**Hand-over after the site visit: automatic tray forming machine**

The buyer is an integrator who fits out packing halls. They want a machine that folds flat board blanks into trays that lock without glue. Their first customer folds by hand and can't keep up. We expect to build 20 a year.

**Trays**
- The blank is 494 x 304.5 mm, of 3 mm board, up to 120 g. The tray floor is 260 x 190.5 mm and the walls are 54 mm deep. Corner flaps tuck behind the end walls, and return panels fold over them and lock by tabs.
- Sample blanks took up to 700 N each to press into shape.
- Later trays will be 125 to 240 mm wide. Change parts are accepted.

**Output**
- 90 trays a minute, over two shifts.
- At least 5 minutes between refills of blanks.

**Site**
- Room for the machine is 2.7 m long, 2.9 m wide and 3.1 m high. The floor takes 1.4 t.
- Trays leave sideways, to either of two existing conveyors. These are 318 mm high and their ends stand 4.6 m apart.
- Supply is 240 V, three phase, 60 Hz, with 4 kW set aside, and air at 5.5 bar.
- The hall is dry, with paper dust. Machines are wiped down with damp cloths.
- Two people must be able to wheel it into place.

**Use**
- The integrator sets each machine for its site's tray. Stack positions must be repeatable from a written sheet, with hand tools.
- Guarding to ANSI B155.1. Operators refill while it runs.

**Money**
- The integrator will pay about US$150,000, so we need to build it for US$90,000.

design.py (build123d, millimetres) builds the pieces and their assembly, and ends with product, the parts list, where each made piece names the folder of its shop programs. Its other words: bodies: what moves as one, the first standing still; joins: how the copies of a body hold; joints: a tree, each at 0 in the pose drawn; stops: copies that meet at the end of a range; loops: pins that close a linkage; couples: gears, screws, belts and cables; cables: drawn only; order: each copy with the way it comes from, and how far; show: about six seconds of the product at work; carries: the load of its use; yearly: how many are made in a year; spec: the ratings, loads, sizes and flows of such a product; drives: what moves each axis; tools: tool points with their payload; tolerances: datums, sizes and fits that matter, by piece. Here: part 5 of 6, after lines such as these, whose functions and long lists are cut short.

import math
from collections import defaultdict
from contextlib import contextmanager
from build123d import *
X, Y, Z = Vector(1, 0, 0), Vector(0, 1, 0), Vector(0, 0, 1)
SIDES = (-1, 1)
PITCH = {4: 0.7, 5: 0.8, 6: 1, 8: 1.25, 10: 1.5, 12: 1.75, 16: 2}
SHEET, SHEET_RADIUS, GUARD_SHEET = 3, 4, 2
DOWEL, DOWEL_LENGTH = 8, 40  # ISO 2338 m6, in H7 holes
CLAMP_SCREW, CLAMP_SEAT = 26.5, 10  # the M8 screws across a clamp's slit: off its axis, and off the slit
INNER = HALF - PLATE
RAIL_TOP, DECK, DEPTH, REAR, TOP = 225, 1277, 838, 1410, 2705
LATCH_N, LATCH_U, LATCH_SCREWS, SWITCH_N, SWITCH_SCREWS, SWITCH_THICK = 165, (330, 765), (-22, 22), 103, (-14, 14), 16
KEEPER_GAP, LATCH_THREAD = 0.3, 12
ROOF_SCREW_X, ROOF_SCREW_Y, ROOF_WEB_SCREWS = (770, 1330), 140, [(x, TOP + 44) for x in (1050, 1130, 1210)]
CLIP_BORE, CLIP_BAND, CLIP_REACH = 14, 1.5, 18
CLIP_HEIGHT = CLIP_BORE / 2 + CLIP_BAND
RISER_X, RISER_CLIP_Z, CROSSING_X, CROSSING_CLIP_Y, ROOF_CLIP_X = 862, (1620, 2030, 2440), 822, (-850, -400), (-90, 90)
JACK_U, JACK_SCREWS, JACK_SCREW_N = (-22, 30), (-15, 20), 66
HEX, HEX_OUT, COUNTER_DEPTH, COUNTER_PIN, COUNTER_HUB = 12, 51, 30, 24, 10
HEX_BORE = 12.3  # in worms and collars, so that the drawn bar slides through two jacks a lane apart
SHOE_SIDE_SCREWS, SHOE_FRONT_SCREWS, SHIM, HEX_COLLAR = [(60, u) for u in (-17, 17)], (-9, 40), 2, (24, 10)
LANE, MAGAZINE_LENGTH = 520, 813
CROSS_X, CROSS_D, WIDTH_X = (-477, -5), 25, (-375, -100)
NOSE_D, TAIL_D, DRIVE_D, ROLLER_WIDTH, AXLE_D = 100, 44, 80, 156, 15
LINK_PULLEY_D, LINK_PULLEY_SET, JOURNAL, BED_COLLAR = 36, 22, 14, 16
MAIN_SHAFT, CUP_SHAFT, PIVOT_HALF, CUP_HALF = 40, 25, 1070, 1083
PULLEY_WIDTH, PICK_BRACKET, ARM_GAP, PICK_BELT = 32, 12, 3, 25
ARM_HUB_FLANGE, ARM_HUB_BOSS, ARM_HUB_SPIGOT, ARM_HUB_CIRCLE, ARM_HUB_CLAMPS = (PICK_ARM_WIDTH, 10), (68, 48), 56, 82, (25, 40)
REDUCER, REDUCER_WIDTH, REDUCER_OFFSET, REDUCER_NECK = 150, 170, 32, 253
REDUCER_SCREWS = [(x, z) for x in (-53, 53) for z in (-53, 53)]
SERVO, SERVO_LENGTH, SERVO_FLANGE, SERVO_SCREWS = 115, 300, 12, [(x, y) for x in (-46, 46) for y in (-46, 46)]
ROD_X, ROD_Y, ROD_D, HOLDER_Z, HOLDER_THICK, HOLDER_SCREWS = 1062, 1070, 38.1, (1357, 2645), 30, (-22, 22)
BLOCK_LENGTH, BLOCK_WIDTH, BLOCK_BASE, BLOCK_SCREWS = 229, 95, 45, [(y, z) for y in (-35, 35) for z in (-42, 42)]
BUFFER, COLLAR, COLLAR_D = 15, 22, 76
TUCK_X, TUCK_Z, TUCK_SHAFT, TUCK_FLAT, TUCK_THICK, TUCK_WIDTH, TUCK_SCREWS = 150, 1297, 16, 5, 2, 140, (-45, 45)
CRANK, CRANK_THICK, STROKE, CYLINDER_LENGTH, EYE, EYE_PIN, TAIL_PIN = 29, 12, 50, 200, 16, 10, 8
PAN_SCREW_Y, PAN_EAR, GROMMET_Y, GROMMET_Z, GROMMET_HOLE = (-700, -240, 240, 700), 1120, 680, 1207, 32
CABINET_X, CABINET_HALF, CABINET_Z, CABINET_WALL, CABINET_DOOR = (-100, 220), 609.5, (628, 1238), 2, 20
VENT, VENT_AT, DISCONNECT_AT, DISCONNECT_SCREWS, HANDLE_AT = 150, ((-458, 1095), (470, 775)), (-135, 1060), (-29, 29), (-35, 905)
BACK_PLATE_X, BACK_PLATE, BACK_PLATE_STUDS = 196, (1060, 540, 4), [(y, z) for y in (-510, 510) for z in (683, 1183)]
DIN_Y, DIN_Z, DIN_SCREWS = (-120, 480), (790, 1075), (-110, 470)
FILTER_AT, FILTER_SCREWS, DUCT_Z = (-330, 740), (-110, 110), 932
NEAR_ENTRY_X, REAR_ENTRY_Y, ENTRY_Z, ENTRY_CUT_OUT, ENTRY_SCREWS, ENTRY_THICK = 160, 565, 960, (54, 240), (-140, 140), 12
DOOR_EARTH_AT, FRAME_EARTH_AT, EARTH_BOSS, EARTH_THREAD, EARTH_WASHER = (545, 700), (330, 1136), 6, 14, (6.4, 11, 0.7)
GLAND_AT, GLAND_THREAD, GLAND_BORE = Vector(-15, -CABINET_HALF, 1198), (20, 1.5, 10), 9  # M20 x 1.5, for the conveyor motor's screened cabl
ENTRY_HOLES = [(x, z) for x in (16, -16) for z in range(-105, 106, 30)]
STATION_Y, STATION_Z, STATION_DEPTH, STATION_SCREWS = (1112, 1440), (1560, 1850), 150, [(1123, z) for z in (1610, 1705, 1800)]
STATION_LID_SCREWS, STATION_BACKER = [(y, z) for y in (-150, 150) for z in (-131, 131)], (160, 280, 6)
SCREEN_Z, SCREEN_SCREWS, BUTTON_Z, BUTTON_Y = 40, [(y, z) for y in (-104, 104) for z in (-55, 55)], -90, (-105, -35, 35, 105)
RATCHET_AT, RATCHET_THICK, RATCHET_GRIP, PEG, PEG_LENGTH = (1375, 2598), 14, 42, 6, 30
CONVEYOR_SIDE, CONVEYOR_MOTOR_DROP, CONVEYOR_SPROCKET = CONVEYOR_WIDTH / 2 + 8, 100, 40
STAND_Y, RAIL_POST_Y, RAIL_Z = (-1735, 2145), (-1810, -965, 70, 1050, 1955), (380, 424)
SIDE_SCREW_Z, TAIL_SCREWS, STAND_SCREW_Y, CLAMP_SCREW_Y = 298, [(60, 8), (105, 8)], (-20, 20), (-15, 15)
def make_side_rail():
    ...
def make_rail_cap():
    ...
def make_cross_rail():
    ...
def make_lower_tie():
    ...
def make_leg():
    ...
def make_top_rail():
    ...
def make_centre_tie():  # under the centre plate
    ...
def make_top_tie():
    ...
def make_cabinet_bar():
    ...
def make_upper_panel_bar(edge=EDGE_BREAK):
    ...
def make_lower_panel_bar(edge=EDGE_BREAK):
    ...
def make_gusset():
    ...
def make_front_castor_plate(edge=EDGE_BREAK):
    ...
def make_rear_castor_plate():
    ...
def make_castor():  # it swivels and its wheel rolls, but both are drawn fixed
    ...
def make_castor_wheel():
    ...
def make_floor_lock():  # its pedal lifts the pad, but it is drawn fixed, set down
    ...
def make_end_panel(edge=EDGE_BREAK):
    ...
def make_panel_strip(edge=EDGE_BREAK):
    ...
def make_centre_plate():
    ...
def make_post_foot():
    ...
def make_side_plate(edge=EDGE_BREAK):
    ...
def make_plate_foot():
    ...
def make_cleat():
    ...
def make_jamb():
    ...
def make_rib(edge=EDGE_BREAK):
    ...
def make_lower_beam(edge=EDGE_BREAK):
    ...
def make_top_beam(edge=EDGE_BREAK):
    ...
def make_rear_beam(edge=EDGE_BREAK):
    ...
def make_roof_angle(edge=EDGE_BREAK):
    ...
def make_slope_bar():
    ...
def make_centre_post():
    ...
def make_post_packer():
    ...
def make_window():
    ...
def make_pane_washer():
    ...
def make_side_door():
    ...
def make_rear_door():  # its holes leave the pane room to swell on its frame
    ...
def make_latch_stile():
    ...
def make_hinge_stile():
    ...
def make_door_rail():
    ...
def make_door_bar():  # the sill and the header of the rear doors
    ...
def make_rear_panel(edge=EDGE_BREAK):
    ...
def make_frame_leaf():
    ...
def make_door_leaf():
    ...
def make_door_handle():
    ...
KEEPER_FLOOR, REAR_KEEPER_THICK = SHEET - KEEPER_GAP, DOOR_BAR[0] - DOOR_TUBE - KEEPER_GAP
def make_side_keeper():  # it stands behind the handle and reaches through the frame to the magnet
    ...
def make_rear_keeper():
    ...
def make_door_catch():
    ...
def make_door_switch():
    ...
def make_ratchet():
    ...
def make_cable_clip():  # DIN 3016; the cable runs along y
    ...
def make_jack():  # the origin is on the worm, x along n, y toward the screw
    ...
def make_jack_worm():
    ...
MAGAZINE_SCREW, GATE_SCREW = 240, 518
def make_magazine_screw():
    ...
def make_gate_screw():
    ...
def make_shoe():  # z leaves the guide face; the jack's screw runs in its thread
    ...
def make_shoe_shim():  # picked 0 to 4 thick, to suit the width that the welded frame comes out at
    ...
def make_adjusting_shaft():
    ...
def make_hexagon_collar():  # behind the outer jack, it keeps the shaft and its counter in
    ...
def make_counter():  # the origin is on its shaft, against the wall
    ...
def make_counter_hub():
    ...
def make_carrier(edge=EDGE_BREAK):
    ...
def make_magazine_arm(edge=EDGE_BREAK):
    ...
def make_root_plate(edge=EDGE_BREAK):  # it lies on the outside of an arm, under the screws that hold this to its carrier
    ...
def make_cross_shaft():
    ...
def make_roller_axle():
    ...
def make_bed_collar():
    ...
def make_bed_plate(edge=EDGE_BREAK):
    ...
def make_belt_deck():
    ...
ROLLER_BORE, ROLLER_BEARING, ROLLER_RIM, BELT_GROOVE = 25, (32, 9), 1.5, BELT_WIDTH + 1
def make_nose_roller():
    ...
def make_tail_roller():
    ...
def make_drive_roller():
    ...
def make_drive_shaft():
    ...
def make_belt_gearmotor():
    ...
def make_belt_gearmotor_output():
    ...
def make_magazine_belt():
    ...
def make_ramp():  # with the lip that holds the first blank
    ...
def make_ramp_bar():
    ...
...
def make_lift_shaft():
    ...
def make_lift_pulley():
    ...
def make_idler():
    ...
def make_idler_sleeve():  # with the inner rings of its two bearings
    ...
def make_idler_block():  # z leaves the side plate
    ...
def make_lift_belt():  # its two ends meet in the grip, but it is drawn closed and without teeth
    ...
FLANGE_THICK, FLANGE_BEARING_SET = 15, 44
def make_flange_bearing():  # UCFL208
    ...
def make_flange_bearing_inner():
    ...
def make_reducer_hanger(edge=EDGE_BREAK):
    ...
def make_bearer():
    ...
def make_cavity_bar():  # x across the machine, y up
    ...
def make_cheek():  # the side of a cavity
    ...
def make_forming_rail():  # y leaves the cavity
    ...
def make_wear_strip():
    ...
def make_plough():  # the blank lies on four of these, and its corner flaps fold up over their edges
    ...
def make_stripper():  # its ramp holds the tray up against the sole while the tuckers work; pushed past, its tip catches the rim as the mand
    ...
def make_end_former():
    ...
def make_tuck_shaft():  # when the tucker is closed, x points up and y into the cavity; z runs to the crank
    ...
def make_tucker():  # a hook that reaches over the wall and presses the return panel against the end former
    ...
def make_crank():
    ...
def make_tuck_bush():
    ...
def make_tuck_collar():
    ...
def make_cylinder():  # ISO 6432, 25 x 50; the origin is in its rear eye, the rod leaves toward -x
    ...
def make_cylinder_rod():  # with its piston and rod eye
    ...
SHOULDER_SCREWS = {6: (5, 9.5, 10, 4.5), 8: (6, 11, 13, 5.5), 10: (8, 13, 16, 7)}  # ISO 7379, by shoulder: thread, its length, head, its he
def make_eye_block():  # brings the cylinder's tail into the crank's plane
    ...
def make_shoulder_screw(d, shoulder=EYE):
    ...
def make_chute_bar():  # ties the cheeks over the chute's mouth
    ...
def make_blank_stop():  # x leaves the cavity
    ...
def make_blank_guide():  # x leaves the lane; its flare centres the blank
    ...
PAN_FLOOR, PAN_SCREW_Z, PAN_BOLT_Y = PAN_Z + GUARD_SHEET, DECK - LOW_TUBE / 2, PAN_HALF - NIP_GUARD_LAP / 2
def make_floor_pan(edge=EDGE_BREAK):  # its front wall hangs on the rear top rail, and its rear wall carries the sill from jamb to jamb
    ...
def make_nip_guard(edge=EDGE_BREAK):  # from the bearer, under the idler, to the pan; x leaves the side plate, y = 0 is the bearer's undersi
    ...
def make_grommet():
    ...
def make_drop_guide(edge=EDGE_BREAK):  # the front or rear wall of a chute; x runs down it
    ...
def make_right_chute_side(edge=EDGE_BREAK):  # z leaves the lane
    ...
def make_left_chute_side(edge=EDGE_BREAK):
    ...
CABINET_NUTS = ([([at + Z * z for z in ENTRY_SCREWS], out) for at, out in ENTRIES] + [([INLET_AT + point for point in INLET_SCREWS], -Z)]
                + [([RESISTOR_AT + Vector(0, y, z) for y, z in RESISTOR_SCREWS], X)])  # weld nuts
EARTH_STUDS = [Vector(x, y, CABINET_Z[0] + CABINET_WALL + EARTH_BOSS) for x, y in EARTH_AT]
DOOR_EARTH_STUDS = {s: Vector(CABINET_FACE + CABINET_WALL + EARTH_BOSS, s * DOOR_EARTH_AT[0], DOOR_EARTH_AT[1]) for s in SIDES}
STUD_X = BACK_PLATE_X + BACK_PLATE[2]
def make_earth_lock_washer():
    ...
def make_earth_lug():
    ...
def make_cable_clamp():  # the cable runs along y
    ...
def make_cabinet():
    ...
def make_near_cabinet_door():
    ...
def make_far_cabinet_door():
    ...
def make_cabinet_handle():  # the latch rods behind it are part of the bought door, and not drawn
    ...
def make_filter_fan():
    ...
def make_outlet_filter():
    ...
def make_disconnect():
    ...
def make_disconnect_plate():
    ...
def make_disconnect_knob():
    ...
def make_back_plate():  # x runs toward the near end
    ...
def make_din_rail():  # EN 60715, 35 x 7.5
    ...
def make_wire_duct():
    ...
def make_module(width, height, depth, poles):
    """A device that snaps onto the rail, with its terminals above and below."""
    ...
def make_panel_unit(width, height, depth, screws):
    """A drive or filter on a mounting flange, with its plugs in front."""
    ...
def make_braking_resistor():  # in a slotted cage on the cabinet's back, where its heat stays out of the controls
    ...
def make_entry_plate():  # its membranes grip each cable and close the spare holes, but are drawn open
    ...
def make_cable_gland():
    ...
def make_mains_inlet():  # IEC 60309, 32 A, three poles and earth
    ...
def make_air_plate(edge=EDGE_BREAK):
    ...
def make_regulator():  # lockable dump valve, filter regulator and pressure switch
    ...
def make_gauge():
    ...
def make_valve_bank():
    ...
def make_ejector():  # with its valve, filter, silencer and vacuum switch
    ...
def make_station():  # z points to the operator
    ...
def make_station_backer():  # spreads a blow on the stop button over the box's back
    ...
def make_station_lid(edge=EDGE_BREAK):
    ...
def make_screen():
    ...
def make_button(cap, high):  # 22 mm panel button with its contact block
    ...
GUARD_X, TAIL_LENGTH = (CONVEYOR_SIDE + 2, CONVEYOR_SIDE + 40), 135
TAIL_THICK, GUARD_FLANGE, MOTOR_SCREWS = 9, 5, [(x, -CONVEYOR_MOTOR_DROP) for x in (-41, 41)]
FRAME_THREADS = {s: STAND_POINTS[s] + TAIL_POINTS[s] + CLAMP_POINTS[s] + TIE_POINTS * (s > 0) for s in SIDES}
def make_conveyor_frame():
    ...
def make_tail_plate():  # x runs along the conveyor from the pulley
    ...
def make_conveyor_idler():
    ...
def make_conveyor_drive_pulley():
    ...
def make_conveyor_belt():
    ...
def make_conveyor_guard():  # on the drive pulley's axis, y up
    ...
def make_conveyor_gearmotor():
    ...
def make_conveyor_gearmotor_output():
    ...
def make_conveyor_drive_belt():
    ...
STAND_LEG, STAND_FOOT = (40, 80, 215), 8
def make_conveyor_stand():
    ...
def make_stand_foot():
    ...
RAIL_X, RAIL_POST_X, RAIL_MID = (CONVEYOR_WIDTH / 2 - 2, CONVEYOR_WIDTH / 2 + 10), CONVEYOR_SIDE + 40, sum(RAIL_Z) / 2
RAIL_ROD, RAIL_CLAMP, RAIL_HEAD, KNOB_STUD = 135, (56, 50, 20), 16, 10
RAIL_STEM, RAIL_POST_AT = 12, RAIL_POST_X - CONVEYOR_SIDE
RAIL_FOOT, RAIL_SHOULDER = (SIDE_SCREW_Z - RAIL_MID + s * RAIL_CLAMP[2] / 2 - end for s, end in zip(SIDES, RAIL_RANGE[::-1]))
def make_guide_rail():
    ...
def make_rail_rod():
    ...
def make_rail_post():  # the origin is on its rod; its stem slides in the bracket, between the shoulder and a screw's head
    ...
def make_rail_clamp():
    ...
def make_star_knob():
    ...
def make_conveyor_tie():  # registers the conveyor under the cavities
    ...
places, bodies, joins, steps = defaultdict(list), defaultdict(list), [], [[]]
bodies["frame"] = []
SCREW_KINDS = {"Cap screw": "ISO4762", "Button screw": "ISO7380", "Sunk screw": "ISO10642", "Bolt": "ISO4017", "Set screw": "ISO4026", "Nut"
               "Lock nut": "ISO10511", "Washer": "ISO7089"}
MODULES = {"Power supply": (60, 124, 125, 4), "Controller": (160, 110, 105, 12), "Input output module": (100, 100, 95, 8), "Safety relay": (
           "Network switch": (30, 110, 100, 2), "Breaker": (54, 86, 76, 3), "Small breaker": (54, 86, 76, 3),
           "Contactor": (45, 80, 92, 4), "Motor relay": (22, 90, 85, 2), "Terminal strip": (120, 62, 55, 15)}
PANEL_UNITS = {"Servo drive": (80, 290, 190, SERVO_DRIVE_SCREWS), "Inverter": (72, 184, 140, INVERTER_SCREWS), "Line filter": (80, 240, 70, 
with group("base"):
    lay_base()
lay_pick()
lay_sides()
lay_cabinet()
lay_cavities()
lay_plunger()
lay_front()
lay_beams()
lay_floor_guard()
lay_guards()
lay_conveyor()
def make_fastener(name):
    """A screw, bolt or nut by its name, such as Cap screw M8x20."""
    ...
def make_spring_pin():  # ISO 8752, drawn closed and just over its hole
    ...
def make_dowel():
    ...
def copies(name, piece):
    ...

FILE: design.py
if __name__ == "__main__":
    assembly = Compound(children=[
        *copies("Side rail", make_side_rail()),  # Side rail
        *copies("Cross rail", make_cross_rail()),  # Cross rail
        *copies("Lower tie", make_lower_tie()),  # Lower tie
        *copies("Rail cap", make_rail_cap()),  # Rail cap
        *copies("Leg", make_leg()),  # Leg
        *copies("Lower panel bar", make_lower_panel_bar()),  # Lower panel bar
        *copies("Cabinet bar", make_cabinet_bar()),  # Cabinet bar
        *copies("Upper panel bar", make_upper_panel_bar()),  # Upper panel bar
        *copies("Top rail", make_top_rail()),  # Top rail
        *copies("Centre tie", make_centre_tie()),  # Centre tie
        *copies("Top tie", make_top_tie()),  # Top tie

        *copies("Gusset", make_gusset()),  # Gusset
        *copies("Conveyor tie", make_conveyor_tie()),  # Conveyor tie
        *copies("Front castor plate", make_front_castor_plate()),  # Front castor plate
        *copies("Rear castor plate", make_rear_castor_plate()),  # Rear castor plate
        *copies("Centre plate", make_centre_plate()),  # Centre plate
        *copies("Post foot", make_post_foot()),  # Post foot
        *copies("Castor", make_castor()),  # Castor
        *copies("Castor wheel", make_castor_wheel()),  # Castor wheel
        *copies("Floor lock", make_floor_lock()),  # Floor lock
        *copies("End panel", make_end_panel()),  # End panel
        *copies("Panel strip", make_panel_strip()),  # Panel strip
        *copies("Pick reducer", make_reducer()),  # Pick reducer
        *copies("Pick reducer output", make_reducer_output()),  # Pick reducer output
        *copies("Pick reducer input", make_reducer_input()),  # Pick reducer input
        *copies("Pick servo", make_servo()),  # Pick servo
        *copies("Pick servo rotor", make_servo_rotor()),  # Pick servo rotor
        *copies("Pivot shaft", make_pivot_shaft()),  # Pivot shaft
        *copies("Key 12x8x125", make_key(12, 8, 125)),  # Key 12x8x125
        *copies("Key 12x8x56", make_key(12, 8, 56)),  # Key 12x8x56
        *copies("Pulley bracket", make_pulley_bracket()),  # Pulley bracket
        *copies("Fixed pulley", make_fixed_pulley()),  # Fixed pulley
        *copies("Bearing hub", make_bearing_hub()),  # Bearing hub
        *copies("Stand block", make_stand_block()),  # Stand block
        *copies("Pick arm", make_pick_arm()),  # Pick arm
        *copies("Cup bearing outer", make_ring(CUP_BEARING[1] + 0.1, *CUP_BEARING[2:])),  # Cup bearing outer
        *copies("Cup bearing inner", make_cup_bearing_inner()),  # Cup bearing inner
        *copies("Arm hub", make_arm_hub()),  # Arm hub
        *copies("Cup shaft", make_cup_shaft()),  # Cup shaft
        *copies("Key 8x7x20", make_key(8, 7, 20)),  # Key 8x7x20
        *copies("Cup pulley", make_cup_pulley()),  # Cup pulley
        *copies("Pick belt", make_pick_belt()),  # Pick belt
        *copies("Stem clamp", make_stem_clamp()),  # Stem clamp
        *copies("Cup stem", make_cup_stem()),  # Cup stem
        *copies("Cup", make_cup()),  # Cup
        *copies("Cup fitting", make_cup_fitting()),  # Cup fitting
        *copies("Cable clip", make_cable_clip()),  # Cable clip
        *copies("Pivot spacer", make_pivot_spacer()),  # Pivot spacer
        *copies("Pivot bearing outer", make_ring(PIVOT_BEARING[1] + 0.1, *PIVOT_BEARING[2:])),  # Pivot bearing outer
        *copies("Pivot bearing inner", make_pivot_bearing_inner()),  # Pivot bearing inner
        *copies("Side plate", make_side_plate()),  # Side plate
        *copies("Plate foot", make_plate_foot()),  # Plate foot
        *copies("Cleat", make_cleat()),  # Cleat
        *copies("Jamb", make_jamb()),  # Jamb
        *copies("Bearer", make_bearer()),  # Bearer
        *copies("Dowel", make_dowel()),  # Dowel
        *copies("Rib", make_rib()),  # Rib
        *copies("Door catch", make_door_catch()),  # Door catch
        *copies("Door switch", make_door_switch()),  # Door switch
        *copies("Cabinet", make_cabinet()),  # Cabinet
        *copies("Back plate", make_back_plate()),  # Back plate
        *copies("DIN rail", make_din_rail()),  # DIN rail
        *copies("Wire duct", make_wire_duct()),  # Wire duct
        *copies("Servo drive", make_panel_unit(*PANEL_UNITS["Servo drive"])),  # Servo drive
        *copies("Inverter", make_panel_unit(*PANEL_UNITS["Inverter"])),  # Inverter
        *copies("Line filter", make_panel_unit(*PANEL_UNITS["Line filter"])),  # Line filter
        *copies("Breaker", make_module(*MODULES["Breaker"])),  # Breaker
        *copies("Small breaker", make_module(*MODULES["Small breaker"])),  # Small breaker
        *copies("Contactor", make_module(*MODULES["Contactor"])),  # Contactor
        *copies("Motor relay", make_module(*MODULES["Motor relay"])),  # Motor relay
        *copies("Terminal strip", make_module(*MODULES["Terminal strip"])),  # Terminal strip
        *copies("Power supply", make_module(*MODULES["Power supply"])),  # Power supply
        *copies("Controller", make_module(*MODULES["Controller"])),  # Controller
        *copies("Input output module", make_module(*MODULES["Input output module"])),  # Input output module
        *copies("Safety relay", make_module(*MODULES["Safety relay"])),  # Safety relay
        *copies("Network switch", make_module(*MODULES["Network switch"])),  # Network switch
        *copies("Entry plate", make_entry_plate()),  # Entry plate
        *copies("Cable gland", make_cable_gland()),  # Cable gland
        *copies("Mains inlet", make_mains_inlet()),  # Mains inlet
        *copies("Braking resistor", make_braking_resistor()),  # Braking resistor
        *copies("Earth lug", make_earth_lug()),  # Earth lug
        *copies("Earth lock washer", make_earth_lock_washer()),  # Earth lock washer
        *copies("Cable clamp", make_cable_clamp()),  # Cable clamp
        *copies("Far cabinet door", make_far_cabinet_door()),  # Far cabinet door
        *copies("Outlet filter", make_outlet_filter()),  # Outlet filter
        *copies("Near cabinet door", make_near_cabinet_door()),  # Near cabinet door
        *copies("Cabinet handle", make_cabinet_handle()),  # Cabinet handle
        *copies("Filter fan", make_filter_fan()),  # Filter fan
        *copies("Disconnect", make_disconnect()),  # Disconnect
        *copies("Disconnect plate", make_disconnect_plate()),  # Disconnect plate
        *copies("Disconnect knob", make_disconnect_knob()),  # Disconnect knob
        *copies("Air plate", make_air_plate()),  # Air plate
        *copies("Regulator", make_regulator()),  # Regulator
        *copies("Gauge", make_gauge()),  # Gauge
        *copies("Ejector", make_ejector()),  # Ejector
        *copies("Valve bank", make_valve_bank()),  # Valve bank
        *copies("Cavity bar", make_cavity_bar()),  # Cavity bar
        *copies("Centre bridge", make_centre_bridge()),  # Centre bridge
        *copies("Cheek", make_cheek()),  # Cheek
        *copies("Tuck bush", make_tuck_bush()),  # Tuck bush
        *copies("Wear strip", make_wear_strip()),  # Wear strip
        *copies("Stripper", make_stripper()),  # Stripper
        *copies("End former", make_end_former()),  # End former
        *copies("Chute bar", make_chute_bar()),  # Chute bar
        *copies("Forming rail", make_forming_rail()),  # Forming rail
        *copies("Plough", make_plough()),  # Plough
        *copies("Tuck shaft", make_tuck_shaft()),  # Tuck shaft
        *copies("Tucker", make_tucker()),  # Tucker
        *copies("Tuck collar", make_tuck_collar()),  # Tuck collar
        *copies("Crank", make_crank()),  # Crank
        *copies("Spring pin", make_spring_pin()),  # Spring pin
        *copies("Eye block", make_eye_block()),  # Eye block
        *copies("Cylinder", make_cylinder()),  # Cylinder
        *copies("Cylinder rod", make_cylinder_rod()),  # Cylinder rod
        *copies("Tail pin", make_shoulder_screw(TAIL_PIN)),  # Tail pin
        *copies("Crank pin", make_shoulder_screw(EYE_PIN)),  # Crank pin
        *copies("Blank stop", make_blank_stop()),  # Blank stop
        *copies("Blank guide", make_blank_guide()),  # Blank guide
        *copies("Guide rod", make_guide_rod()),  # Guide rod
        *copies("Pillow block", make_pillow_block()),  # Pillow block
        *copies("Buffer", make_ring(ROD_D + 0.2, 62, BUFFER)),  # Buffer
        *copies("Rod collar", make_rod_collar()),  # Rod collar
        *copies("Rod holder", make_rod_holder()),  # Rod holder
        *copies("Crosshead", make_crosshead()),  # Crosshead
        *copies("Ram", make_ram()),  # Ram
        *copies("Mandrel web", make_mandrel_web()),  # Mandrel web
        *copies("Left mandrel side", make_left_mandrel_side()),  # Left mandrel side
        *copies("Right mandrel side", make_right_mandrel_side()),  # Right mandrel side
        *copies("Mandrel tie", make_mandrel_tie()),  # Mandrel tie
        *copies("Mandrel sole", make_mandrel_sole()),  # Mandrel sole
        *copies("Lift shaft", make_lift_shaft()),  # Lift shaft
        *copies("Lift reducer", make_reducer()),  # Lift reducer
        *copies("Lift reducer output", make_reducer_output()),  # Lift reducer output
        *copies("Lift reducer input", make_reducer_input()),  # Lift reducer input
        *copies("Lift servo", make_servo()),  # Lift servo
        *copies("Lift servo rotor", make_servo_rotor()),  # Lift servo rotor
        *copies("Reducer hanger", make_reducer_hanger()),  # Reducer hanger
        *copies("Centre holder", make_centre_holder()),  # Centre holder
        *copies("Lift pulley", make_lift_pulley()),  # Lift pulley
        *copies("Flange bearing", make_flange_bearing()),  # Flange bearing
        *copies("Flange bearing inner", make_flange_bearing_inner()),  # Flange bearing inner
        *copies("Idler block", make_idler_block()),  # Idler block
        *copies("Idler", make_idler()),  # Idler
        *copies("Idler sleeve", make_idler_sleeve()),  # Idler sleeve
        *copies("Belt packer", make_belt_packer()),  # Belt packer
        *copies("Lift belt", make_lift_belt()),  # Lift belt
        *copies("Belt grip", make_belt_grip()),  # Belt grip
        *copies("Centre post", make_centre_post()),  # Centre post
        *copies("Slope bar", make_slope_bar()),  # Slope bar
        *copies("Jack", make_jack()),  # Jack
        *copies("Jack worm", make_jack_worm()),  # Jack worm
        *copies("Magazine screw", make_magazine_screw()),  # Magazine screw
        *copies("Shoe", make_shoe()),  # Shoe
        *copies("Hexagon collar", make_hexagon_collar()),  # Hexagon collar
        *copies("Adjusting shaft", make_adjusting_shaft()),  # Adjusting shaft
        *copies("Counter", make_counter()),  # Counter
        *copies("Counter hub", make_counter_hub()),  # Counter hub
        *copies("Gate screw", make_gate_screw()),  # Gate screw
        *copies("Shoe shim", make_shoe_shim()),  # Shoe shim
        *copies("Bed plate", make_bed_plate()),  # Bed plate
        *copies("Drive bush", make_drive_bush()),  # Drive bush
        *copies("Belt deck", make_belt_deck()),  # Belt deck
        *copies("Ramp bar", make_ramp_bar()),  # Ramp bar
        *copies("Drive shaft", make_drive_shaft()),  # Drive shaft
        *copies("Key 6x6x40", make_key(6, 6, 40)),  # Key 6x6x40
        *copies("Drive roller", make_drive_roller()),  # Drive roller
        *copies("Nose roller", make_nose_roller()),  # Nose roller
        *copies("Bearing 6002 outer", make_ring(20.5, *ROLLER_BEARING)),  # Bearing 6002 outer
        *copies("Bearing 6002 inner", make_ring(AXLE_D, 20.4, ROLLER_BEARING[1])),  # Bearing 6002 inner
        *copies("Roller axle", make_roller_axle()),  # Roller axle
        *copies("Tail roller", make_tail_roller()),  # Tail roller
        *copies("Ramp", make_ramp()),  # Ramp
        *copies("Belt gearmotor", make_belt_gearmotor()),  # Belt gearmotor
        *copies("Belt gearmotor output", make_belt_gearmotor_output()),  # Belt gearmotor output
        *copies("Magazine belt", make_magazine_belt()),  # Magazine belt
        *copies("Cross shaft", make_cross_shaft()),  # Cross shaft
        *copies("Bed collar", make_bed_collar()),  # Bed collar
        *copies("Front width screw", make_front_width_screw()),  # Front width screw
        *copies("Rear width screw", make_rear_width_screw()),  # Rear width screw
        *copies("Right guide", make_right_guide()),  # Right guide
        *copies("Guide bracket", make_guide_bracket()),  # Guide bracket
        *copies("Nut block", make_nut_block()),  # Nut block
        *copies("Width nut", make_width_nut()),  # Width nut
        *copies("Left guide", make_left_guide()),  # Left guide
        *copies("Link pulley", make_link_pulley()),  # Link pulley
        *copies("Link belt", make_link_belt()),  # Link belt
        *copies("Carrier", make_carrier()),  # Carrier
        *copies("Magazine arm", make_magazine_arm()),  # Magazine arm
        *copies("Width bush", make_width_bush()),  # Width bush
        *copies("Root plate", make_root_plate()),  # Root plate
        *copies("Gate bar", make_gate_bar()),  # Gate bar
        *copies("Gate finger", make_gate_finger()),  # Gate finger
        *copies("Finger clamp", make_finger_clamp()),  # Finger clamp
        *copies("Stack sensor", make_stack_sensor()),  # Stack sensor
        *copies("Hanger bar", make_hanger_bar()),  # Hanger bar
        *copies("Guide standoff", make_guide_standoff()),  # Guide standoff
        *copies("Side guide", make_side_guide()),  # Side guide
        *copies("Guide pad", make_guide_pad()),  # Guide pad
        *copies("Lower beam", make_lower_beam()),  # Lower beam
        *copies("Post packer", make_post_packer()),  # Post packer
        *copies("Top beam", make_top_beam()),  # Top beam
        *copies("Rear beam", make_rear_beam()),  # Rear beam
        *copies("Roof angle", make_roof_angle()),  # Roof angle
        *copies("Floor pan", make_floor_pan()),  # Floor pan
        *copies("Grommet", make_grommet()),  # Grommet
        *copies("Right chute side", make_right_chute_side()),  # Right chute side
        *copies("Drop guide", make_drop_guide()),  # Drop guide
        *copies("Left chute side", make_left_chute_side()),  # Left chute side
        *copies("Door bar", make_door_bar()),  # Door bar
        *copies("Nip guard", make_nip_guard()),  # Nip guard
        *copies("Rear panel", make_rear_panel()),  # Rear panel
        *copies("Window", make_window()),  # Window
        *copies("Pane washer", make_pane_washer()),  # Pane washer
        *copies("Side door", make_side_door()),  # Side door
        *copies("Door handle", make_door_handle()),  # Door handle
        *copies("Side keeper", make_side_keeper()),  # Side keeper
        *copies("Frame leaf", make_frame_leaf()),  # Frame leaf
        *copies("Door leaf", make_door_leaf()),  # Door leaf
        *copies("Latch stile", make_latch_stile()),  # Latch stile
        *copies("Door rail", make_door_rail()),  # Door rail
        *copies("Hinge stile", make_hinge_stile()),  # Hinge stile
        *copies("Rear door", make_rear_door()),  # Rear door
        *copies("Rear keeper", make_rear_keeper()),  # Rear keeper
        *copies("Station", make_station()),  # Station
        *copies("Station backer", make_station_backer()),  # Station backer
        *copies("Station lid", make_station_lid()),  # Station lid
        *copies("Screen", make_screen()),  # Screen
        *copies("Start button", make_button(26, 14)),  # Start button
        *copies("Button nut", make_ring(22, 30, 6)),  # Button nut
        *copies("Stop button", make_button(26, 16)),  # Stop button
        *copies("Reset button", make_button(26, 14)),  # Reset button
        *copies("Emergency stop", make_button(42, 32)),  # Emergency stop
        *copies("Ratchet peg", make_shoulder_screw(PEG, PEG_LENGTH)),  # Ratchet peg
        *copies("Ratchet", make_ratchet()),  # Ratchet
        *copies("Conveyor frame", make_conveyor_frame()),  # Conveyor frame
        *copies("Conveyor belt", make_conveyor_belt()),  # Conveyor belt
        *copies("Conveyor guard", make_conveyor_guard()),  # Conveyor guard
        *copies("Conveyor drive pulley", make_conveyor_drive_pulley()),  # Conveyor drive pulley
        *copies("Conveyor idler", make_conveyor_idler()),  # Conveyor idler
        *copies("Conveyor gearmotor", make_conveyor_gearmotor()),  # Conveyor gearmotor
        *copies("Conveyor gearmotor output", make_conveyor_gearmotor_output()),  # Conveyor gearmotor output
        *copies("Conveyor drive belt", make_conveyor_drive_belt()),  # Conveyor drive belt
        *copies("Tail plate", make_tail_plate()),  # Tail plate
        *copies("Conveyor stand", make_conveyor_stand()),  # Conveyor stand
        *copies("Stand foot", make_stand_foot()),  # Stand foot
        *copies("Rail clamp", make_rail_clamp()),  # Rail clamp
        *copies("Rail post", make_rail_post()),  # Rail post
        *copies("Guide rail", make_guide_rail()),  # Guide rail
        *copies("Rail rod", make_rail_rod()),  # Rail rod
        *copies("Star knob", make_star_knob()),  # Star knob
        *copies("Bolt M8x12", make_fastener("Bolt M8x12")),  # Bolt M8x12
        *copies("Button screw M8x12", make_fastener("Button screw M8x12")),  # Button screw M8x12
        *copies("Button screw M8x20", make_fastener("Button screw M8x20")),  # Button screw M8x20
        *copies("Cap screw M8x25", make_fastener("Cap screw M8x25")),  # Cap screw M8x25
        *copies("Cap screw M10x25", make_fastener("Cap screw M10x25")),  # Cap screw M10x25
        *copies("Button screw M8x50", make_fastener("Button screw M8x50")),  # Button screw M8x50
        *copies("Button screw M10x30", make_fastener("Button screw M10x30")),  # Button screw M10x30
        *copies("Set screw M6x6", make_fastener("Set screw M6x6")),  # Set screw M6x6
        *copies("Set screw M6x10", make_fastener("Set screw M6x10")),  # Set screw M6x10
        *copies("Set screw M6x12", make_fastener("Set screw M6x12")),  # Set screw M6x12
        *copies("Cap screw M6x30", make_fastener("Cap screw M6x30")),  # Cap screw M6x30
        *copies("Button screw M4x8", make_fastener("Button screw M4x8")),  # Button screw M4x8
        *copies("Button screw M8x30", make_fastener("Button screw M8x30")),  # Button screw M8x30
        *copies("Cap screw M8x20", make_fastener("Cap screw M8x20")),  # Cap screw M8x20
        *copies("Cap screw M4x25", make_fastener("Cap screw M4x25")),  # Cap screw M4x25
        *copies("Washer M10", make_fastener("Washer M10")),  # Washer M10
        *copies("Bolt M10x25", make_fastener("Bolt M10x25")),  # Bolt M10x25
        *copies("Cap screw M4x6", make_fastener("Cap screw M4x6")),  # Cap screw M4x6
        *copies("Cap screw M8x16", make_fastener("Cap screw M8x16")),  # Cap screw M8x16
        *copies("Cap screw M5x20", make_fastener("Cap screw M5x20")),  # Cap screw M5x20
        *copies("Nut M6", make_fastener("Nut M6")),  # Nut M6
        *copies("Lock nut M8", make_fastener("Lock nut M8")),  # Lock nut M8
        *copies("Cap screw M4x16", make_fastener("Cap screw M4x16")),  # Cap screw M4x16
        *copies("Cap screw M6x10", make_fastener("Cap screw M6x10")),  # Cap screw M6x10
        *copies("Cap screw M5x10", make_fastener("Cap screw M5x10")),  # Cap screw M5x10
        *copies("Cap screw M8x40", make_fastener("Cap screw M8x40")),  # Cap screw M8x40
        *copies("Cap screw M8x35", make_fastener("Cap screw M8x35")),  # Cap screw M8x35
        *copies("Sunk screw M5x16", make_fastener("Sunk screw M5x16")),  # Sunk screw M5x16
        *copies("Button screw M5x12", make_fastener("Button screw M5x12")),  # Button screw M5x12
        *copies("Sunk screw M8x25", make_fastener("Sunk screw M8x25")),  # Sunk screw M8x25
        *copies("Button screw M8x25", make_fastener("Button screw M8x25")),  # Button screw M8x25
        *copies("Sunk screw M6x25", make_fastener("Sunk screw M6x25")),  # Sunk screw M6x25
        *copies("Sunk screw M6x40", make_fastener("Sunk screw M6x40")),  # Sunk screw M6x40
        *copies("Cap screw M5x25", make_fastener("Cap screw M5x25")),  # Cap screw M5x25
        *copies("Washer M6", make_fastener("Washer M6")),  # Washer M6
        *copies("Cap screw M6x35", make_fastener("Cap screw M6x35")),  # Cap screw M6x35
        *copies("Button screw M6x16", make_fastener("Button screw M6x16")),  # Button screw M6x16
        *copies("Set screw M8x16", make_fastener("Set screw M8x16")),  # Set screw M8x16
        *copies("Washer M8", make_fastener("Washer M8")),  # Washer M8
        *copies("Cap screw M8x45", make_fastener("Cap screw M8x45")),  # Cap screw M8x45
        *copies("Sunk screw M4x12", make_fastener("Sunk screw M4x12")),  # Sunk screw M4x12
        *copies("Cap screw M10x30", make_fastener("Cap screw M10x30")),  # Cap screw M10x30
        *copies("Set screw M8x12", make_fastener("Set screw M8x12")),  # Set screw M8x12
        *copies("Set screw M8x8", make_fastener("Set screw M8x8")),  # Set screw M8x8
        *copies("Bolt M12x45", make_fastener("Bolt M12x45")),  # Bolt M12x45
        *copies("Washer M12", make_fastener("Washer M12")),  # Washer M12
        *copies("Lock nut M12", make_fastener("Lock nut M12")),  # Lock nut M12
        *copies("Cap screw M16x90", make_fastener("Cap screw M16x90")),  # Cap screw M16x90
        *copies("Cap screw M8x60", make_fastener("Cap screw M8x60")),  # Cap screw M8x60
        *copies("Cap screw M8x55", make_fastener("Cap screw M8x55")),  # Cap screw M8x55
        *copies("Cap screw M6x55", make_fastener("Cap screw M6x55")),  # Cap screw M6x55
        *copies("Set screw M5x8", make_fastener("Set screw M5x8")),  # Set screw M5x8
        *copies("Set screw M5x6", make_fastener("Set screw M5x6")),  # Set screw M5x6
        *copies("Cap screw M8x12", make_fastener("Cap screw M8x12")),  # Cap screw M8x12
        *copies("Set screw M8x20", make_fastener("Set screw M8x20")),  # Set screw M8x20
        *copies("Button screw M6x20", make_fastener("Button screw M6x20")),  # Button screw M6x20
        *copies("Cap screw M6x70", make_fastener("Cap screw M6x70")),  # Cap screw M6x70
        *copies("Button screw M6x35", make_fastener("Button screw M6x35")),  # Button screw M6x35
        *copies("Sunk screw M8x20", make_fastener("Sunk screw M8x20")),  # Sunk screw M8x20
        *copies("Sunk screw M8x30", make_fastener("Sunk screw M8x30")),  # Sunk screw M8x30
        *copies("Cap screw M6x25", make_fastener("Cap screw M6x25")),  # Cap screw M6x25
        *copies("Button screw M4x12", make_fastener("Button screw M4x12")),  # Button screw M4x12
        *copies("Lock nut M4", make_fastener("Lock nut M4")),  # Lock nut M4
        *copies("Button screw M6x50", make_fastener("Button screw M6x50")),  # Button screw M6x50
        *copies("Button screw M8x16", make_fastener("Button screw M8x16")),  # Button screw M8x16
        *copies("Lock nut M5", make_fastener("Lock nut M5")),  # Lock nut M5
        *copies("Button screw M5x20", make_fastener("Button screw M5x20")),  # Button screw M5x20
        *copies("Button screw M5x22", make_fastener("Button screw M5x22")),  # Button screw M5x22
        *copies("Washer M5", make_fastener("Washer M5")),  # Washer M5
        *copies("Button screw M5x45", make_fastener("Button screw M5x45")),  # Button screw M5x45
        *copies("Button screw M5x50", make_fastener("Button screw M5x50")),  # Button screw M5x50
        *copies("Cap screw M6x20", make_fastener("Cap screw M6x20")),  # Cap screw M6x20
        *copies("Cap screw M4x10", make_fastener("Cap screw M4x10")),  # Cap screw M4x10
        *copies("Button screw M5x16", make_fastener("Button screw M5x16")),  # Button screw M5x16
        *copies("Button screw M6x25", make_fastener("Button screw M6x25")),  # Button screw M6x25
        *copies("Set screw M8x10", make_fastener("Set screw M8x10")),  # Set screw M8x10
    ])


def made(name, material, finish):
    return {name: {"folder": name.lower().replace(" ", "_"), "material": material, "finish": finish}}


def tapped(size, points, way, depth, male=False, pitch=None):
    return [{"male": male, "d": size, "pitch": pitch or PITCH[size], "from": list(Vector(p)), "to": list(Vector(p) + way * depth)} for p in points]


def unit(bought, **pieces):
    """The pieces of one bought unit, each as (material, finish, grams) and, if it has any, its threads."""
    return {name.replace("_", " "): {"bought": bought, "material": p[0], "finish": p[1], **({"grams": p[2]} if p[2] else {}), **({"threads": p[3]} if p[3:] else {})}
            for name, p in pieces.items()}


STAINLESS, ALUMINIUM, ACETAL = "stainless steel 304", "aluminium 6061-T6", "acetal (POM)"
SATIN, BRIGHT, SILVER, DARK, GREY, BLACK = "#8e9197 stainless steel", "stainless steel", "anodised aluminium", "#45464c anodised aluminium", "#8f9696 paint", "black plastic"
MADE = {
    (STAINLESS, SATIN): ("Side rail", "Rail cap", "Cross rail", "Lower tie", "Leg", "Top rail", "Centre tie", "Top tie", "Cabinet bar", "Upper panel bar", "Lower panel bar",
                         "Front castor plate", "Rear castor plate", "Conveyor tie", "Centre plate", "Post foot", "End panel", "Panel strip", "Side plate", "Plate foot",
                         "Cleat", "Jamb", "Lower beam", "Top beam", "Rear beam", "Roof angle", "Station lid", "Latch stile", "Hinge stile", "Door rail"),
    (STAINLESS, BRIGHT): ("Gusset", "Rib", "Magazine arm", "Carrier", "Cross shaft", "Roller axle", "Drive shaft", "Bed plate", "Ramp", "Right guide", "Left guide",
                          "Adjusting shaft", "Gate bar", "Gate finger", "Hanger bar", "Guide standoff", "Side guide", "Pivot shaft", "Cup shaft", "Lift shaft",
                          "End former", "Tuck shaft", "Tucker", "Crank", "Drop guide", "Right chute side", "Left chute side", "Blank guide", "Blank stop",
                          "Mandrel sole", "Shoe shim", "Root plate"),
    (ALUMINIUM, SILVER): ("Post packer", "Ramp bar", "Guide bracket", "Nut block", "Finger clamp", "Stand block", "Pulley bracket", "Bearing hub", "Pivot spacer", "Stem clamp",
                          "Cup stem", "Rod holder", "Centre holder", "Centre bridge", "Crosshead", "Belt packer", "Ram", "Mandrel web", "Mandrel tie", "Right mandrel side",
                          "Left mandrel side", "Idler block", "Reducer hanger", "Bearer", "Eye block", "Chute bar", "Air plate", "Door bar", "Station backer"),
    ("aluminium 5052-H32", SILVER): ("Floor pan", "Nip guard", "Rear panel"),
    (ALUMINIUM, DARK): ("Slope bar", "Centre post", "Pick arm", "Cavity bar", "Cheek"),
    (ACETAL, BLACK): ("Shoe", "Nose roller", "Tail roller", "Drive roller"),
    (ACETAL, "white plastic"): ("Belt deck", "Guide pad", "Plough", "Forming rail", "Wear strip"),
    ("PC", "clear"): ("Window", "Side door", "Rear door"),
    ("stainless spring steel 301", BRIGHT): ("Stripper",),
    ("galvanised steel DX51D", "zinc steel"): ("Back plate",),
}
STEEL, ZINC, CASE, WHITE_BELT = ("steel", "steel"), ("steel", "zinc steel"), ("plastic", "#55585c plastic"), ("TPU", "#e6e4d4 plastic")
REDUCER_THREADS = (tapped(8, [(REDUCER_OFFSET + x, -REDUCER_NECK, z) for x, z in SERVO_SCREWS], Y, 20)
                   + [t for s in SIDES for t in tapped(10, [(x, y, s * REDUCER_WIDTH / 2) for x, y in REDUCER_SCREWS], Z * -s, 20)])
CONVEYOR = "low-profile belt conveyor 305 x 4552 with its motor, 230 V 0.25 kW, geared 6:1"
BOUGHT = {
    **unit("swivel castor 102 mm, 450 kg", Castor=(*ZINC, 1500), Castor_wheel=("TPU", "#23211f plastic", 800)),
    **unit("floor lock for 150 mm castors", Floor_lock=(*ZINC, 2400)),
    **unit("guard hinge 50 x 60", Frame_leaf=("PA6-GF30", BLACK, 25), Door_leaf=("PA6-GF30", BLACK, 20)),
    **unit("door handle 88 x 46 with M5 brass inserts", Door_handle=("PA6-GF30", BLACK, 70, tapped(5, [(x, 0, 0) for x in LATCH_SCREWS], Z, LATCH_THREAD))),
    **unit("coded magnet keeper for a 10 mm frame", Side_keeper=("PA6-GF30", BLACK, 50)),
    **unit("coded magnet keeper 64 x 24 with M5 brass inserts", Rear_keeper=("PA6-GF30", BLACK, 50, tapped(5, [(x, 0, 0) for x in LATCH_SCREWS], Z, REAR_KEEPER_THICK))),
    **unit("coded safety switch 24 V with 50 N holding magnet", Door_switch=("PBT-GF30", "#c9cbcc plastic", 120)),
    **unit("magnetic door catch 50 N", Door_catch=("PBT-GF30", "#c9cbcc plastic", 90)),
    **unit("ratchet spanner, 12 mm", Ratchet=("steel", "blackened steel", 700)),
    **unit("worm gearbox screw jack 2:1 with M16 lead screw", Jack=("aluminium", SILVER, 300), Jack_worm=(*STEEL, 50),
           Magazine_screw=("steel", "blackened steel", 0, tapped(16, [(0, 0, JACK_U[1] + 1)], Z, MAGAZINE_SCREW - JACK_U[1] - 1, True)),
           Gate_screw=("steel", "blackened steel", 0, tapped(16, [(0, 0, JACK_U[1] + 1)], Z, GATE_SCREW - JACK_U[1] - 1, True))),
    **unit("position counter with 12 mm hexagon hub", Counter=("PA6", "#e2601a plastic", 110), Counter_hub=("steel", "blackened steel", 40, tapped(5, [(0, HEX / 2, COUNTER_DEPTH + COUNTER_HUB / 2)], Y, 8))),
    **unit("shaft collar 25", Bed_collar=("steel", "blackened steel", 0, tapped(8, [(CROSS_D / 2, 0, BED_COLLAR / 2)], X, 7.5))),
    **unit("heavy clamp collar 38.1", Rod_collar=("steel", "blackened steel", 0, tapped(8, [(-CLAMP_SCREW, -1, COLLAR / 2)], -Y, 20))),
    **unit("shaft collar with 12 mm hexagon bore", Hexagon_collar=(STAINLESS, BRIGHT, 0, tapped(5, [(0, HEX_BORE / 2, HEX_COLLAR[1] / 2)], Y, (HEX_COLLAR[0] - HEX_BORE) / 2))),
    **unit("flanged steel clamp hub, bore 40 with keyway", Arm_hub=("steel", "blackened steel", 0, tapped(8, [(-CLAMP_SCREW, -1, z) for z in ARM_HUB_CLAMPS], -Y, 18))),
    **unit("cushioned cable clip DIN 3016, 14 mm", Cable_clip=(STAINLESS, BRIGHT, 0)),
    **unit("rubber grommet for a 32 mm hole", Grommet=("rubber EPDM", "black rubber", 0)),
    **unit("shaft collar 16", Tuck_collar=(STAINLESS, BRIGHT, 0, tapped(6, [(TUCK_SHAFT / 2, 0, CRANK_THICK / 2)], X, 6))),
    **unit("DC motor 24 V 40 W, geared 100:1, hollow shaft 20", Belt_gearmotor=("aluminium", "black paint", 1900), Belt_gearmotor_output=(*STEEL, 300)),
    **unit("polyurethane belt 25 x 2, welded endless in place", Magazine_belt=("TPU", "white plastic", 0)),
    **unit("rolled right and left hand lead screw Tr16x4, ends machined", Front_width_screw=(STAINLESS, BRIGHT, 0), Rear_width_screw=(STAINLESS, BRIGHT, 0), Width_nut=("phosphor bronze", "bronze", 0)),
    **unit("polymer flange bush 14 x 18", Width_bush=(ACETAL, "#55585c plastic", 0)),
    **unit("polymer flange bush 20 x 23", Drive_bush=(ACETAL, "#55585c plastic", 0)),
    **unit("polymer flange bush 16 x 18", Tuck_bush=(ACETAL, "#55585c plastic", 0)),
    **unit("timing pulley 23 T5 10, bore 16", Link_pulley=("aluminium", SILVER, 0, tapped(5, [(8, 0, LINK_PULLEY_SET)], X, 6))),
    **unit("timing belt 10 T5 665", Link_belt=(*WHITE_BELT, 0)),
    **unit("photoelectric stack sensor 24 V, 300 mm with background suppression, on bracket", Stack_sensor=("PBT-GF30", "white plastic", 140)),
    **unit("right-angle servo gearbox 50:1, hollow shaft 40", Pick_reducer=("aluminium", "black paint", 11000, REDUCER_THREADS), Pick_reducer_output=(*STEEL, 3500), Pick_reducer_input=(*STEEL, 1200)),
    **unit("right-angle servo gearbox 12:1, hollow shaft 40", Lift_reducer=("aluminium", "black paint", 11000, REDUCER_THREADS), Lift_reducer_output=(*STEEL, 3500), Lift_reducer_input=(*STEEL, 1200)),
    **unit("servo motor 230 V 1.5 kW with brake and absolute encoder", Pick_servo=("aluminium", "black paint", 5800), Pick_servo_rotor=(*STEEL, 2000)),
    **unit("servo motor 230 V 2 kW with brake and absolute encoder", Lift_servo=("aluminium", "black paint", 6800), Lift_servo_rotor=(*STEEL, 2400)),
    **unit("sealed ball bearing 6008", Pivot_bearing_outer=(*STEEL, 130), Pivot_bearing_inner=(*STEEL, 60)),
    **unit("insert ball bearing CSB205", Cup_bearing_outer=(*STEEL, 90), Cup_bearing_inner=(*STEEL, 70, tapped(6, [(CUP_SHAFT / 2, 0, CUP_BEARING_SET)], X, 4.5))),
    **unit("flange ball bearing UCFL208", Flange_bearing=("cast iron", "black paint", 1250), Flange_bearing_inner=(*STEEL, 350, tapped(8, [(0, MAIN_SHAFT / 2, FLANGE_BEARING_SET)], Y, 6.5))),
    **unit("timing pulley 70 T10 25, plain", Fixed_pulley=("aluminium", SILVER, 0)),
    **unit("timing pulley 28 T10 25, bore 25", Cup_pulley=("aluminium", SILVER, 0, tapped(6, [(-CUP_SHAFT / 2, 0, (PULLEY_WIDTH + CUP_PULLEY_HUB[1]) / 2)], -X, 11.5))),
    **unit("timing pulley 40 T10 50, bore 40", Lift_pulley=("aluminium", SILVER, 0, tapped(8, [(-MAIN_SHAFT / 2, 0, (LIFT_PULLEY_WIDTH + LIFT_PULLEY_HUB[1]) / 2)], -X, 13))),
    **unit("toothed idler 40 T10 50 on ball bearings", Idler=("aluminium", SILVER, 0), Idler_sleeve=(*STEEL, 400)),
    **unit("timing belt 25 T10, open ended, with screw tensioner", Pick_belt=(*WHITE_BELT, 0)),
    **unit("timing belt 50 T10, open ended, cut to 2920", Lift_belt=("TPU", "#d5d3b6 plastic", 0)),
    **unit("belt clamp plate T10 50", Belt_grip=("aluminium", SILVER, 0)),
    **unit("bellows suction cup 40 on M8 nipple with sealing ring", Cup=("TPU", "#1f55b4 plastic", 0, tapped(8, [(0, 0, 0)], -Z, 7, True))),
    **unit("push-in tee M8 with sealing ring, for 6 mm tube", Cup_fitting=("brass", "nickel", 0, tapped(8, [(0, 0, 0)], -Z, 7, True))),
    **unit("hardened ground shaft 38.1, cut to length", Guide_rod=(*STEEL, 0)),

    **unit("twin ball bushing pillow block 38.1", Pillow_block=("aluminium", SILVER, 4400, tapped(8, [(BLOCK_BASE, y, z) for y, z in BLOCK_SCREWS], -X, 20))),
    **unit("rubber buffer ring 38 x 62 x 15", Buffer=("rubber NBR", "black rubber", 0)),
    **unit("air cylinder ISO 6432 25 x 50, cushioned, with rod eye and reed switches", Cylinder=("aluminium", SILVER, 290), Cylinder_rod=(*STEEL, 150)),
    **{k: v for name, d, shoulder in (("Crank_pin", EYE_PIN, EYE), ("Tail_pin", TAIL_PIN, EYE), ("Ratchet_peg", PEG, PEG_LENGTH))
       for k, v in unit(f"shoulder screw ISO 7379 {d} x {shoulder}", **{name: (*STEEL, 0, tapped(SHOULDER_SCREWS[d][0], [(0, 0, -shoulder)], -Z, SHOULDER_SCREWS[d][1], True))}).items()},
    **unit("spring pin ISO 8752 4 x 32", Spring_pin=(*STEEL, 0)),
    **unit("steel enclosure 48 x 24 x 12 inch, with earth studs", Cabinet=("steel", GREY, 0, tapped(8, [(STUD_X, y, z) for y, z in BACK_PLATE_STUDS], X, 15)
           + tapped(6, EARTH_STUDS, Z, EARTH_THREAD, True) + [hole for points, out in CABINET_NUTS for hole in tapped(5, points, -out, 10)]
           + tapped(GLAND_THREAD[0], [GLAND_AT], Y, GLAND_THREAD[2], False, GLAND_THREAD[1]))),
    **unit("screened cable gland M20 x 1.5", Cable_gland=("brass", "nickel", 0, tapped(GLAND_THREAD[0], [(0, 0, 0)], -Z, GLAND_THREAD[2], True, GLAND_THREAD[1]))),
    **unit("mains inlet IEC 60309, 240 V 32 A, three poles and earth", Mains_inlet=("PA6", "#1f55b4 plastic", 0)),
    **unit("enclosure door with latch handle and earth stud", Near_cabinet_door=("steel", GREY, 0, tapped(6, [DOOR_EARTH_STUDS[-1]], X, EARTH_THREAD, True)), Cabinet_handle=("PA6", BLACK, 0)),
    **unit("toothed lock washer DIN 6797 for M6", Earth_lock_washer=(*ZINC, 0)),
    **unit("crimp ring lug 6 mm2 for M6", Earth_lug=("brass", "nickel", 0)),
    **unit("self-adhesive cable clamp for 12 mm", Cable_clamp=("PA6", BLACK, 0)),
    **unit("large washer DIN 9021 for M6", Pane_washer=(STAINLESS, BRIGHT, 0)),
    **unit("enclosure door with lapping lip and earth stud", Far_cabinet_door=("steel", GREY, 0, tapped(6, [DOOR_EARTH_STUDS[1]], X, EARTH_THREAD, True))),
    **unit("filter fan 24 V 8 W", Filter_fan=("ABS", BLACK, 550)),
    **unit("outlet filter", Outlet_filter=("ABS", BLACK, 200)),
    **unit("disconnect switch 3 pole 240 V 32 A", Disconnect=(*CASE, 250, tapped(4, [(0, y, -CABINET_WALL) for y in DISCONNECT_SCREWS], -Z, 12))),
    **unit("lockable disconnect handle", Disconnect_plate=("PA6", "#e0b820 plastic", 50), Disconnect_knob=("PA6", "#c0201a plastic", 30)),
    **unit("mounting rail 35 x 7.5", DIN_rail=(*ZINC, 0)),
    **unit("slotted wire duct 50 x 70", Wire_duct=("PVC", "grey plastic", 0)),
    **unit("servo drive 240 V 3 phase 2 kW, 28 A peak, safe torque off, brake output", Servo_drive=(*CASE, 3600)),
    **unit("frequency drive 240 V 0.4 kW, safe torque off", Inverter=(*CASE, 1100)),
    **unit("line filter 3 phase 240 V 36 A", Line_filter=(*ZINC, 1400)),
    **unit("caged braking resistor 800 W with thermal switch", Braking_resistor=(*ZINC, 2600)),
    **unit("power supply 24 V 20 A", Power_supply=(*CASE, 1000)),
    **unit("motion controller 24 V 15 W", Controller=(*CASE, 700)),
    **unit("input output module 24 V, 16 in and 16 out", Input_output_module=(*CASE, 350)),
    **unit("safety relay 24 V, two channels, monitored reset, instant and timed contacts 6 A", Safety_relay=("plastic", "#c0281e plastic", 550)),
    **unit("network switch 24 V 5 port", Network_switch=(*CASE, 250)),
    **unit("circuit breaker 3 pole 16 A", Breaker=("plastic", "white plastic", 360)),
    **unit("circuit breaker 3 pole 6 A", Small_breaker=("plastic", "white plastic", 360)),
    **unit("contactor 3 pole 25 A, 24 V coil", Contactor=(*CASE, 480)),
    **unit("electronic motor relay 24 V 6 A with regulated speed, current limit and dynamic braking", Motor_relay=(*CASE, 110)),
    **unit("terminal blocks 4 mm2 with earth terminals and 4 A fuses", Terminal_strip=("plastic", "grey plastic", 250)),
    **unit("cable entry plate, 16 grommets", Entry_plate=("PA6", BLACK, 0)),
    **unit("filter regulator 1/2 NPT with 24 V dump valve, gauge and three outlets", Regulator=("aluminium", "black paint", 1900), Gauge=("ABS", "white plastic", 90)),
    **unit("valve bank, six 5/2 valves 24 V", Valve_bank=("aluminium", "black paint", 1200)),
    **unit("vacuum ejector with 24 V supply and blow-off valves, filter and switch", Ejector=(*CASE, 400)),
    **unit("operator enclosure 330 x 290 x 150", Station=("steel", GREY, 0, tapped(5, [(x, y, STATION_DEPTH) for x, y in STATION_LID_SCREWS], -Z, 14))),
    **unit("touch screen 7 inch 24 V", Screen=("PC", BLACK, 800, tapped(4, [(y, z, 0) for y, z in SCREEN_SCREWS], Z, 9))),
    **{k: v for name, colour in (("Start_button", "green"), ("Stop_button", "red"), ("Reset_button", "blue"), ("Emergency_stop", "red"))
       for k, v in unit(name.replace("_", " ").lower() + " 22 mm 24 V", **{name: ("PA6", f"{colour} plastic", 60, tapped(22, [(0, 0, 0)], -Z, 16, True, 1))}).items()},
    **unit("ring nut M22 x 1", Button_nut=("PA6", BLACK, 0, tapped(22, [(0, 0, 0)], Z, 6, False, 1))),
    **unit(CONVEYOR, Conveyor_frame=("aluminium", SILVER, 30000, tapped(6, FRAME_THREADS[-1], X, 18) + tapped(6, FRAME_THREADS[1], -X, 18)),
           Tail_plate=("steel", "black paint", 300), Conveyor_idler=(*STEEL, 1500), Conveyor_drive_pulley=(*STEEL, 1800), Conveyor_belt=("TPU", "#dcd79c plastic", 4500),
           Conveyor_guard=("steel", "black paint", 900), Conveyor_gearmotor_output=(*STEEL, 400), Conveyor_drive_belt=("rubber CR", "black rubber", 20),
           Conveyor_gearmotor=("aluminium", "black paint", 4200, tapped(6, [(x, 0, GUARD_X[0]) for x, _ in MOTOR_SCREWS], -Z, 14))),
    **unit("conveyor stand of 40 x 80 profile", Conveyor_stand=("aluminium", SILVER, 2600,
           tapped(8, [(s * (CONVEYOR_SIDE + STAND_LEG[0] / 2), y, STAND_FOOT) for s in SIDES for y in STAND_SCREW_Y], Z, 20))),
    **unit("floor plate for 40 x 80 profile", Stand_foot=("steel", "black paint", 0)),
    **unit("conveyor guide rail 44 x 12", Guide_rail=("HDPE", "white plastic", 0, tapped(8, [(RAIL_X[1], y, RAIL_MID) for y in RAIL_POST_Y], -X, KNOB_STUD))),
    **unit("guide rail rod 12", Rail_rod=(STAINLESS, BRIGHT, 0, tapped(8, [(0, 0, 0)], -Z, 8, True) + tapped(8, [(0, 0, RAIL_ROD)], -Z, KNOB_STUD + 3))),
    **unit("guide rail post", Rail_post=(STAINLESS, BRIGHT, 0, tapped(8, [(0, 0, RAIL_HEAD)], -Z, KNOB_STUD) + tapped(8, [(0, 0, RAIL_FOOT)], Z, 15))),
    **unit("guide rail bracket", Rail_clamp=("aluminium", "black paint", 0, tapped(8, [(RAIL_CLAMP[0], 0, 0)], -X, RAIL_CLAMP[0] - RAIL_POST_AT - RAIL_STEM / 2))),
    **unit("star knob M8", Star_knob=("PA6", BLACK, 0, tapped(8, [(0, 0, 0)], -Z, KNOB_STUD, True))),
    **{name: {"bought": f"parallel key DIN 6885 A {name[4:]}", "material": "steel"} for name in places if name.startswith("Key ")},
    **{name: {"bought": f"{standard} {name[len(kind) + 1:]}", "finish": BRIGHT} for name in places for kind, standard in SCREW_KINDS.items() if name.startswith(kind + " M")},
    "Dowel": {"bought": f"ISO2338 {DOWEL}x{DOWEL_LENGTH}"}, "Bearing 6002 outer": {"bought": "BEARING 6002"}, "Bearing 6002 inner": {"bought": "BEARING 6002"},
}
pieces = {**{k: v for (material, finish), names in MADE.items() for name in names for k, v in made(name, material, finish).items()}, **BOUGHT}
pieces["Stripper"]["flexible"] = True


# ================================================================ cables and hoses

cables, used_holes, used_poles = [], defaultdict(int), defaultdict(int)
BLACK_CABLE, GREY_CABLE, SERVO_CABLE, AIR_HOSE = "black rubber", "grey plastic", "#c8641e plastic", "#23324a plastic"
BLUE_WIRE, EARTH_WIRE, NETWORK = "#24409a plastic", "#6aa632 plastic", "#2f8f86 plastic"


def cable(d, finish, *route, bend=None):
    """A route of corners, each rounded. A body's name stands before the corners that move with it."""
    body, corners = "frame", []
    for item in route:
        if isinstance(item, str):
            body = item
        elif not corners or (Vector(item) - corners[-1][1]).length > 1:
            corners.append((body, Vector(item)))
    legs = [b - a for (_, a), (_, b) in zip(corners, corners[1:])]
    through = [(*corners[0], legs[0])]
    for (body, corner), before, after in zip(corners[1:], legs, legs[1:]):
        reach = min(bend or 5 * d, 0.49 * before.length, 0.49 * after.length)
        through += [(body, corner - before.normalized() * reach, before), (body, corner + after.normalized() * reach, after)]
    through.append((*corners[-1], legs[-1]))
    cables.append({"d": d, "finish": finish, "through": [[body, [round(v, 1) for v in at], [round(v, 3) for v in way.normalized()]] for body, at, way in through]})


def on(copy, point):
    """Where a point of that copy lies."""
    name, _, number = copy.rpartition("-")
    return (places[name][int(number) - 1] * Location(Vector(point))).position


def lead(copy, point, way, length=45):
    """A straight start from a plug or port of that copy."""
    return [on(copy, point), on(copy, Vector(point) + way * length)]


def to_duct(copy):
    """From the next free terminal of a device in the cabinet into the wire duct."""
    name, pole, place_in_duct = copy.rpartition("-")[0], used_poles[copy], len(cables)
    used_poles[copy] += 1
    x, z = BACK_PLATE_X - 14 - 9 * (place_in_duct % 6), DUCT_Z - 15 + 7.5 * (place_in_duct % 5)
    if name in PANEL_UNITS:
        _, height, depth, _ = PANEL_UNITS[name]
        start = on(copy, (0, (-height / 4 if pole % 2 else 0) + 6 * (pole // 2 % 3 - 1), depth + 12))
        return [start, (-45, start.Y, start.Z), (-45, DUCT_END, z), (x, DUCT_END, z)]
    width, height, depth, poles = MODULES[name]
    side = math.copysign(1, DUCT_Z - on(copy, (0, 0, 0)).Z)
    start = on(copy, ((pole % poles + 0.5) * width / poles - width / 2, side * (height / 2 - 9), depth - 28))
    return [start, (50, start.Y, start.Z), (50, start.Y, z), (x, start.Y, z)]


def wire(a, b, d=3, finish=BLUE_WIRE):
    cable(d, finish, *to_duct(a), *to_duct(b)[::-1])


def out_of_cabinet(source, s):
    """From a device through the next grommet: at the near end, or in the back for the far lane. Also gives the cable's place in the bundle."""
    across, up = ENTRY_HOLES[used_holes[s]]
    used_holes[s] += 1
    x, y, z, route = NEAR_ENTRY_X + across, REAR_ENTRY_Y + across, ENTRY_Z + up, to_duct(source)
    depth, off = route[-1][0], Vector(across * 0.6, up * 0.25, up * 0.2)
    if s > 0:
        return route + [(depth, 500, route[-1][2]), (110, y, z), (320 + across, y, z)], off
    if source.startswith(tuple(PANEL_UNITS)):
        route = route[:2] + [(-45, -540, route[0].Z)]
    else:  # between the drives and the filter
        route += [(depth, DUCT_END, route[-1][2]), (depth, DUCT_END, 812), (depth, -540, 812)]
    return route + [(x, -545, z), (x, -700, z)], off


def to_deck(source, s, height=1310):
    """The same, and up to the deck: round a slack loop at the near end, and straight up at the back."""
    route, off = out_of_cabinet(source, s)
    if s > 0:
        way = [(320, 660, 1120), (320, 660, height)] + [(100, 660, height)] * (height > DECK)
    else:
        way = [(175, -705, 610), (150, -900, 585), (70, -830, 570), (95, -660, 620), (100, -660, height)]
    return route + [Vector(p) + off for p in way]


def to_air_plate(source, s):
    """The same, as far as the front of that side's air plate."""
    route, _ = out_of_cabinet(source, s)
    x, _, z = route[-1]
    return route + [(x, 662, z), (150, 662, z)] * (s > 0)


def to_rear(source, x):
    """Out of the near end, and back between the cabinet and the air plate."""
    *route, last = out_of_cabinet(source, -1)[0]
    return route + [(last[0], -668, last[2]), (x, -668, last[2])]


def to_roof(x):
    """From x along the near side plate, then in its clips: up beside the doorway, across under the top beam and back under the roof angle."""
    riser, beam, angle = CLIP_HEIGHT - INNER, TOP - SHEET - CLIP_HEIGHT, (-ROOF_SCREW_Y - CLIP_REACH, TOP - CLIP_HEIGHT)
    return [(x, -1092, 1297), (815, -1092, 1297), (820, riser + 2, 1400), (RISER_X, riser, 1480), (RISER_X, riser, 2610), (CROSSING_X, -1000, beam),
            (CROSSING_X, angle[0], beam), (945, *angle), (1265, *angle), (1340, angle[0], 2590)]


def into_pan(y, k):
    """Through the k-th place of the grommet on y's side, and along the pan's floor to y. Eight places for hoses lie round three for cables."""
    s, (radius, turn) = math.copysign(1, y), (9, k / 8) if k < 8 else (3, k / 3)
    through, x = Vector(0, s * GROMMET_Y, GROMMET_Z) + Vector(0, math.cos(math.tau * turn), math.sin(math.tau * turn)) * radius, DEPTH + 30 + 6 * (k % 8)
    route = [through + X * (DEPTH - 70), through + X * x]
    return route + [(x, at, PAN_FLOOR + 4 + 5 * (k // 8)) for at in (s * (GROMMET_Y - 70), y)] * (abs(y) < LANE)


def to_cylinder(copy, point, k):
    """Into the pan, and up to a point on the underside of a cylinder."""
    end = on(copy, point)
    return [*into_pan(end.Y, k), (end.X, end.Y, PAN_FLOOR + 14 + 2 * k), next(b for b in bodies if copy in bodies[b]), end]


DUCT_END = DIN_Y[0] - 30
for k in (1, 2):  # the drives' motor plugs come first
    used_poles[f"Servo drive-{k}"] = 1
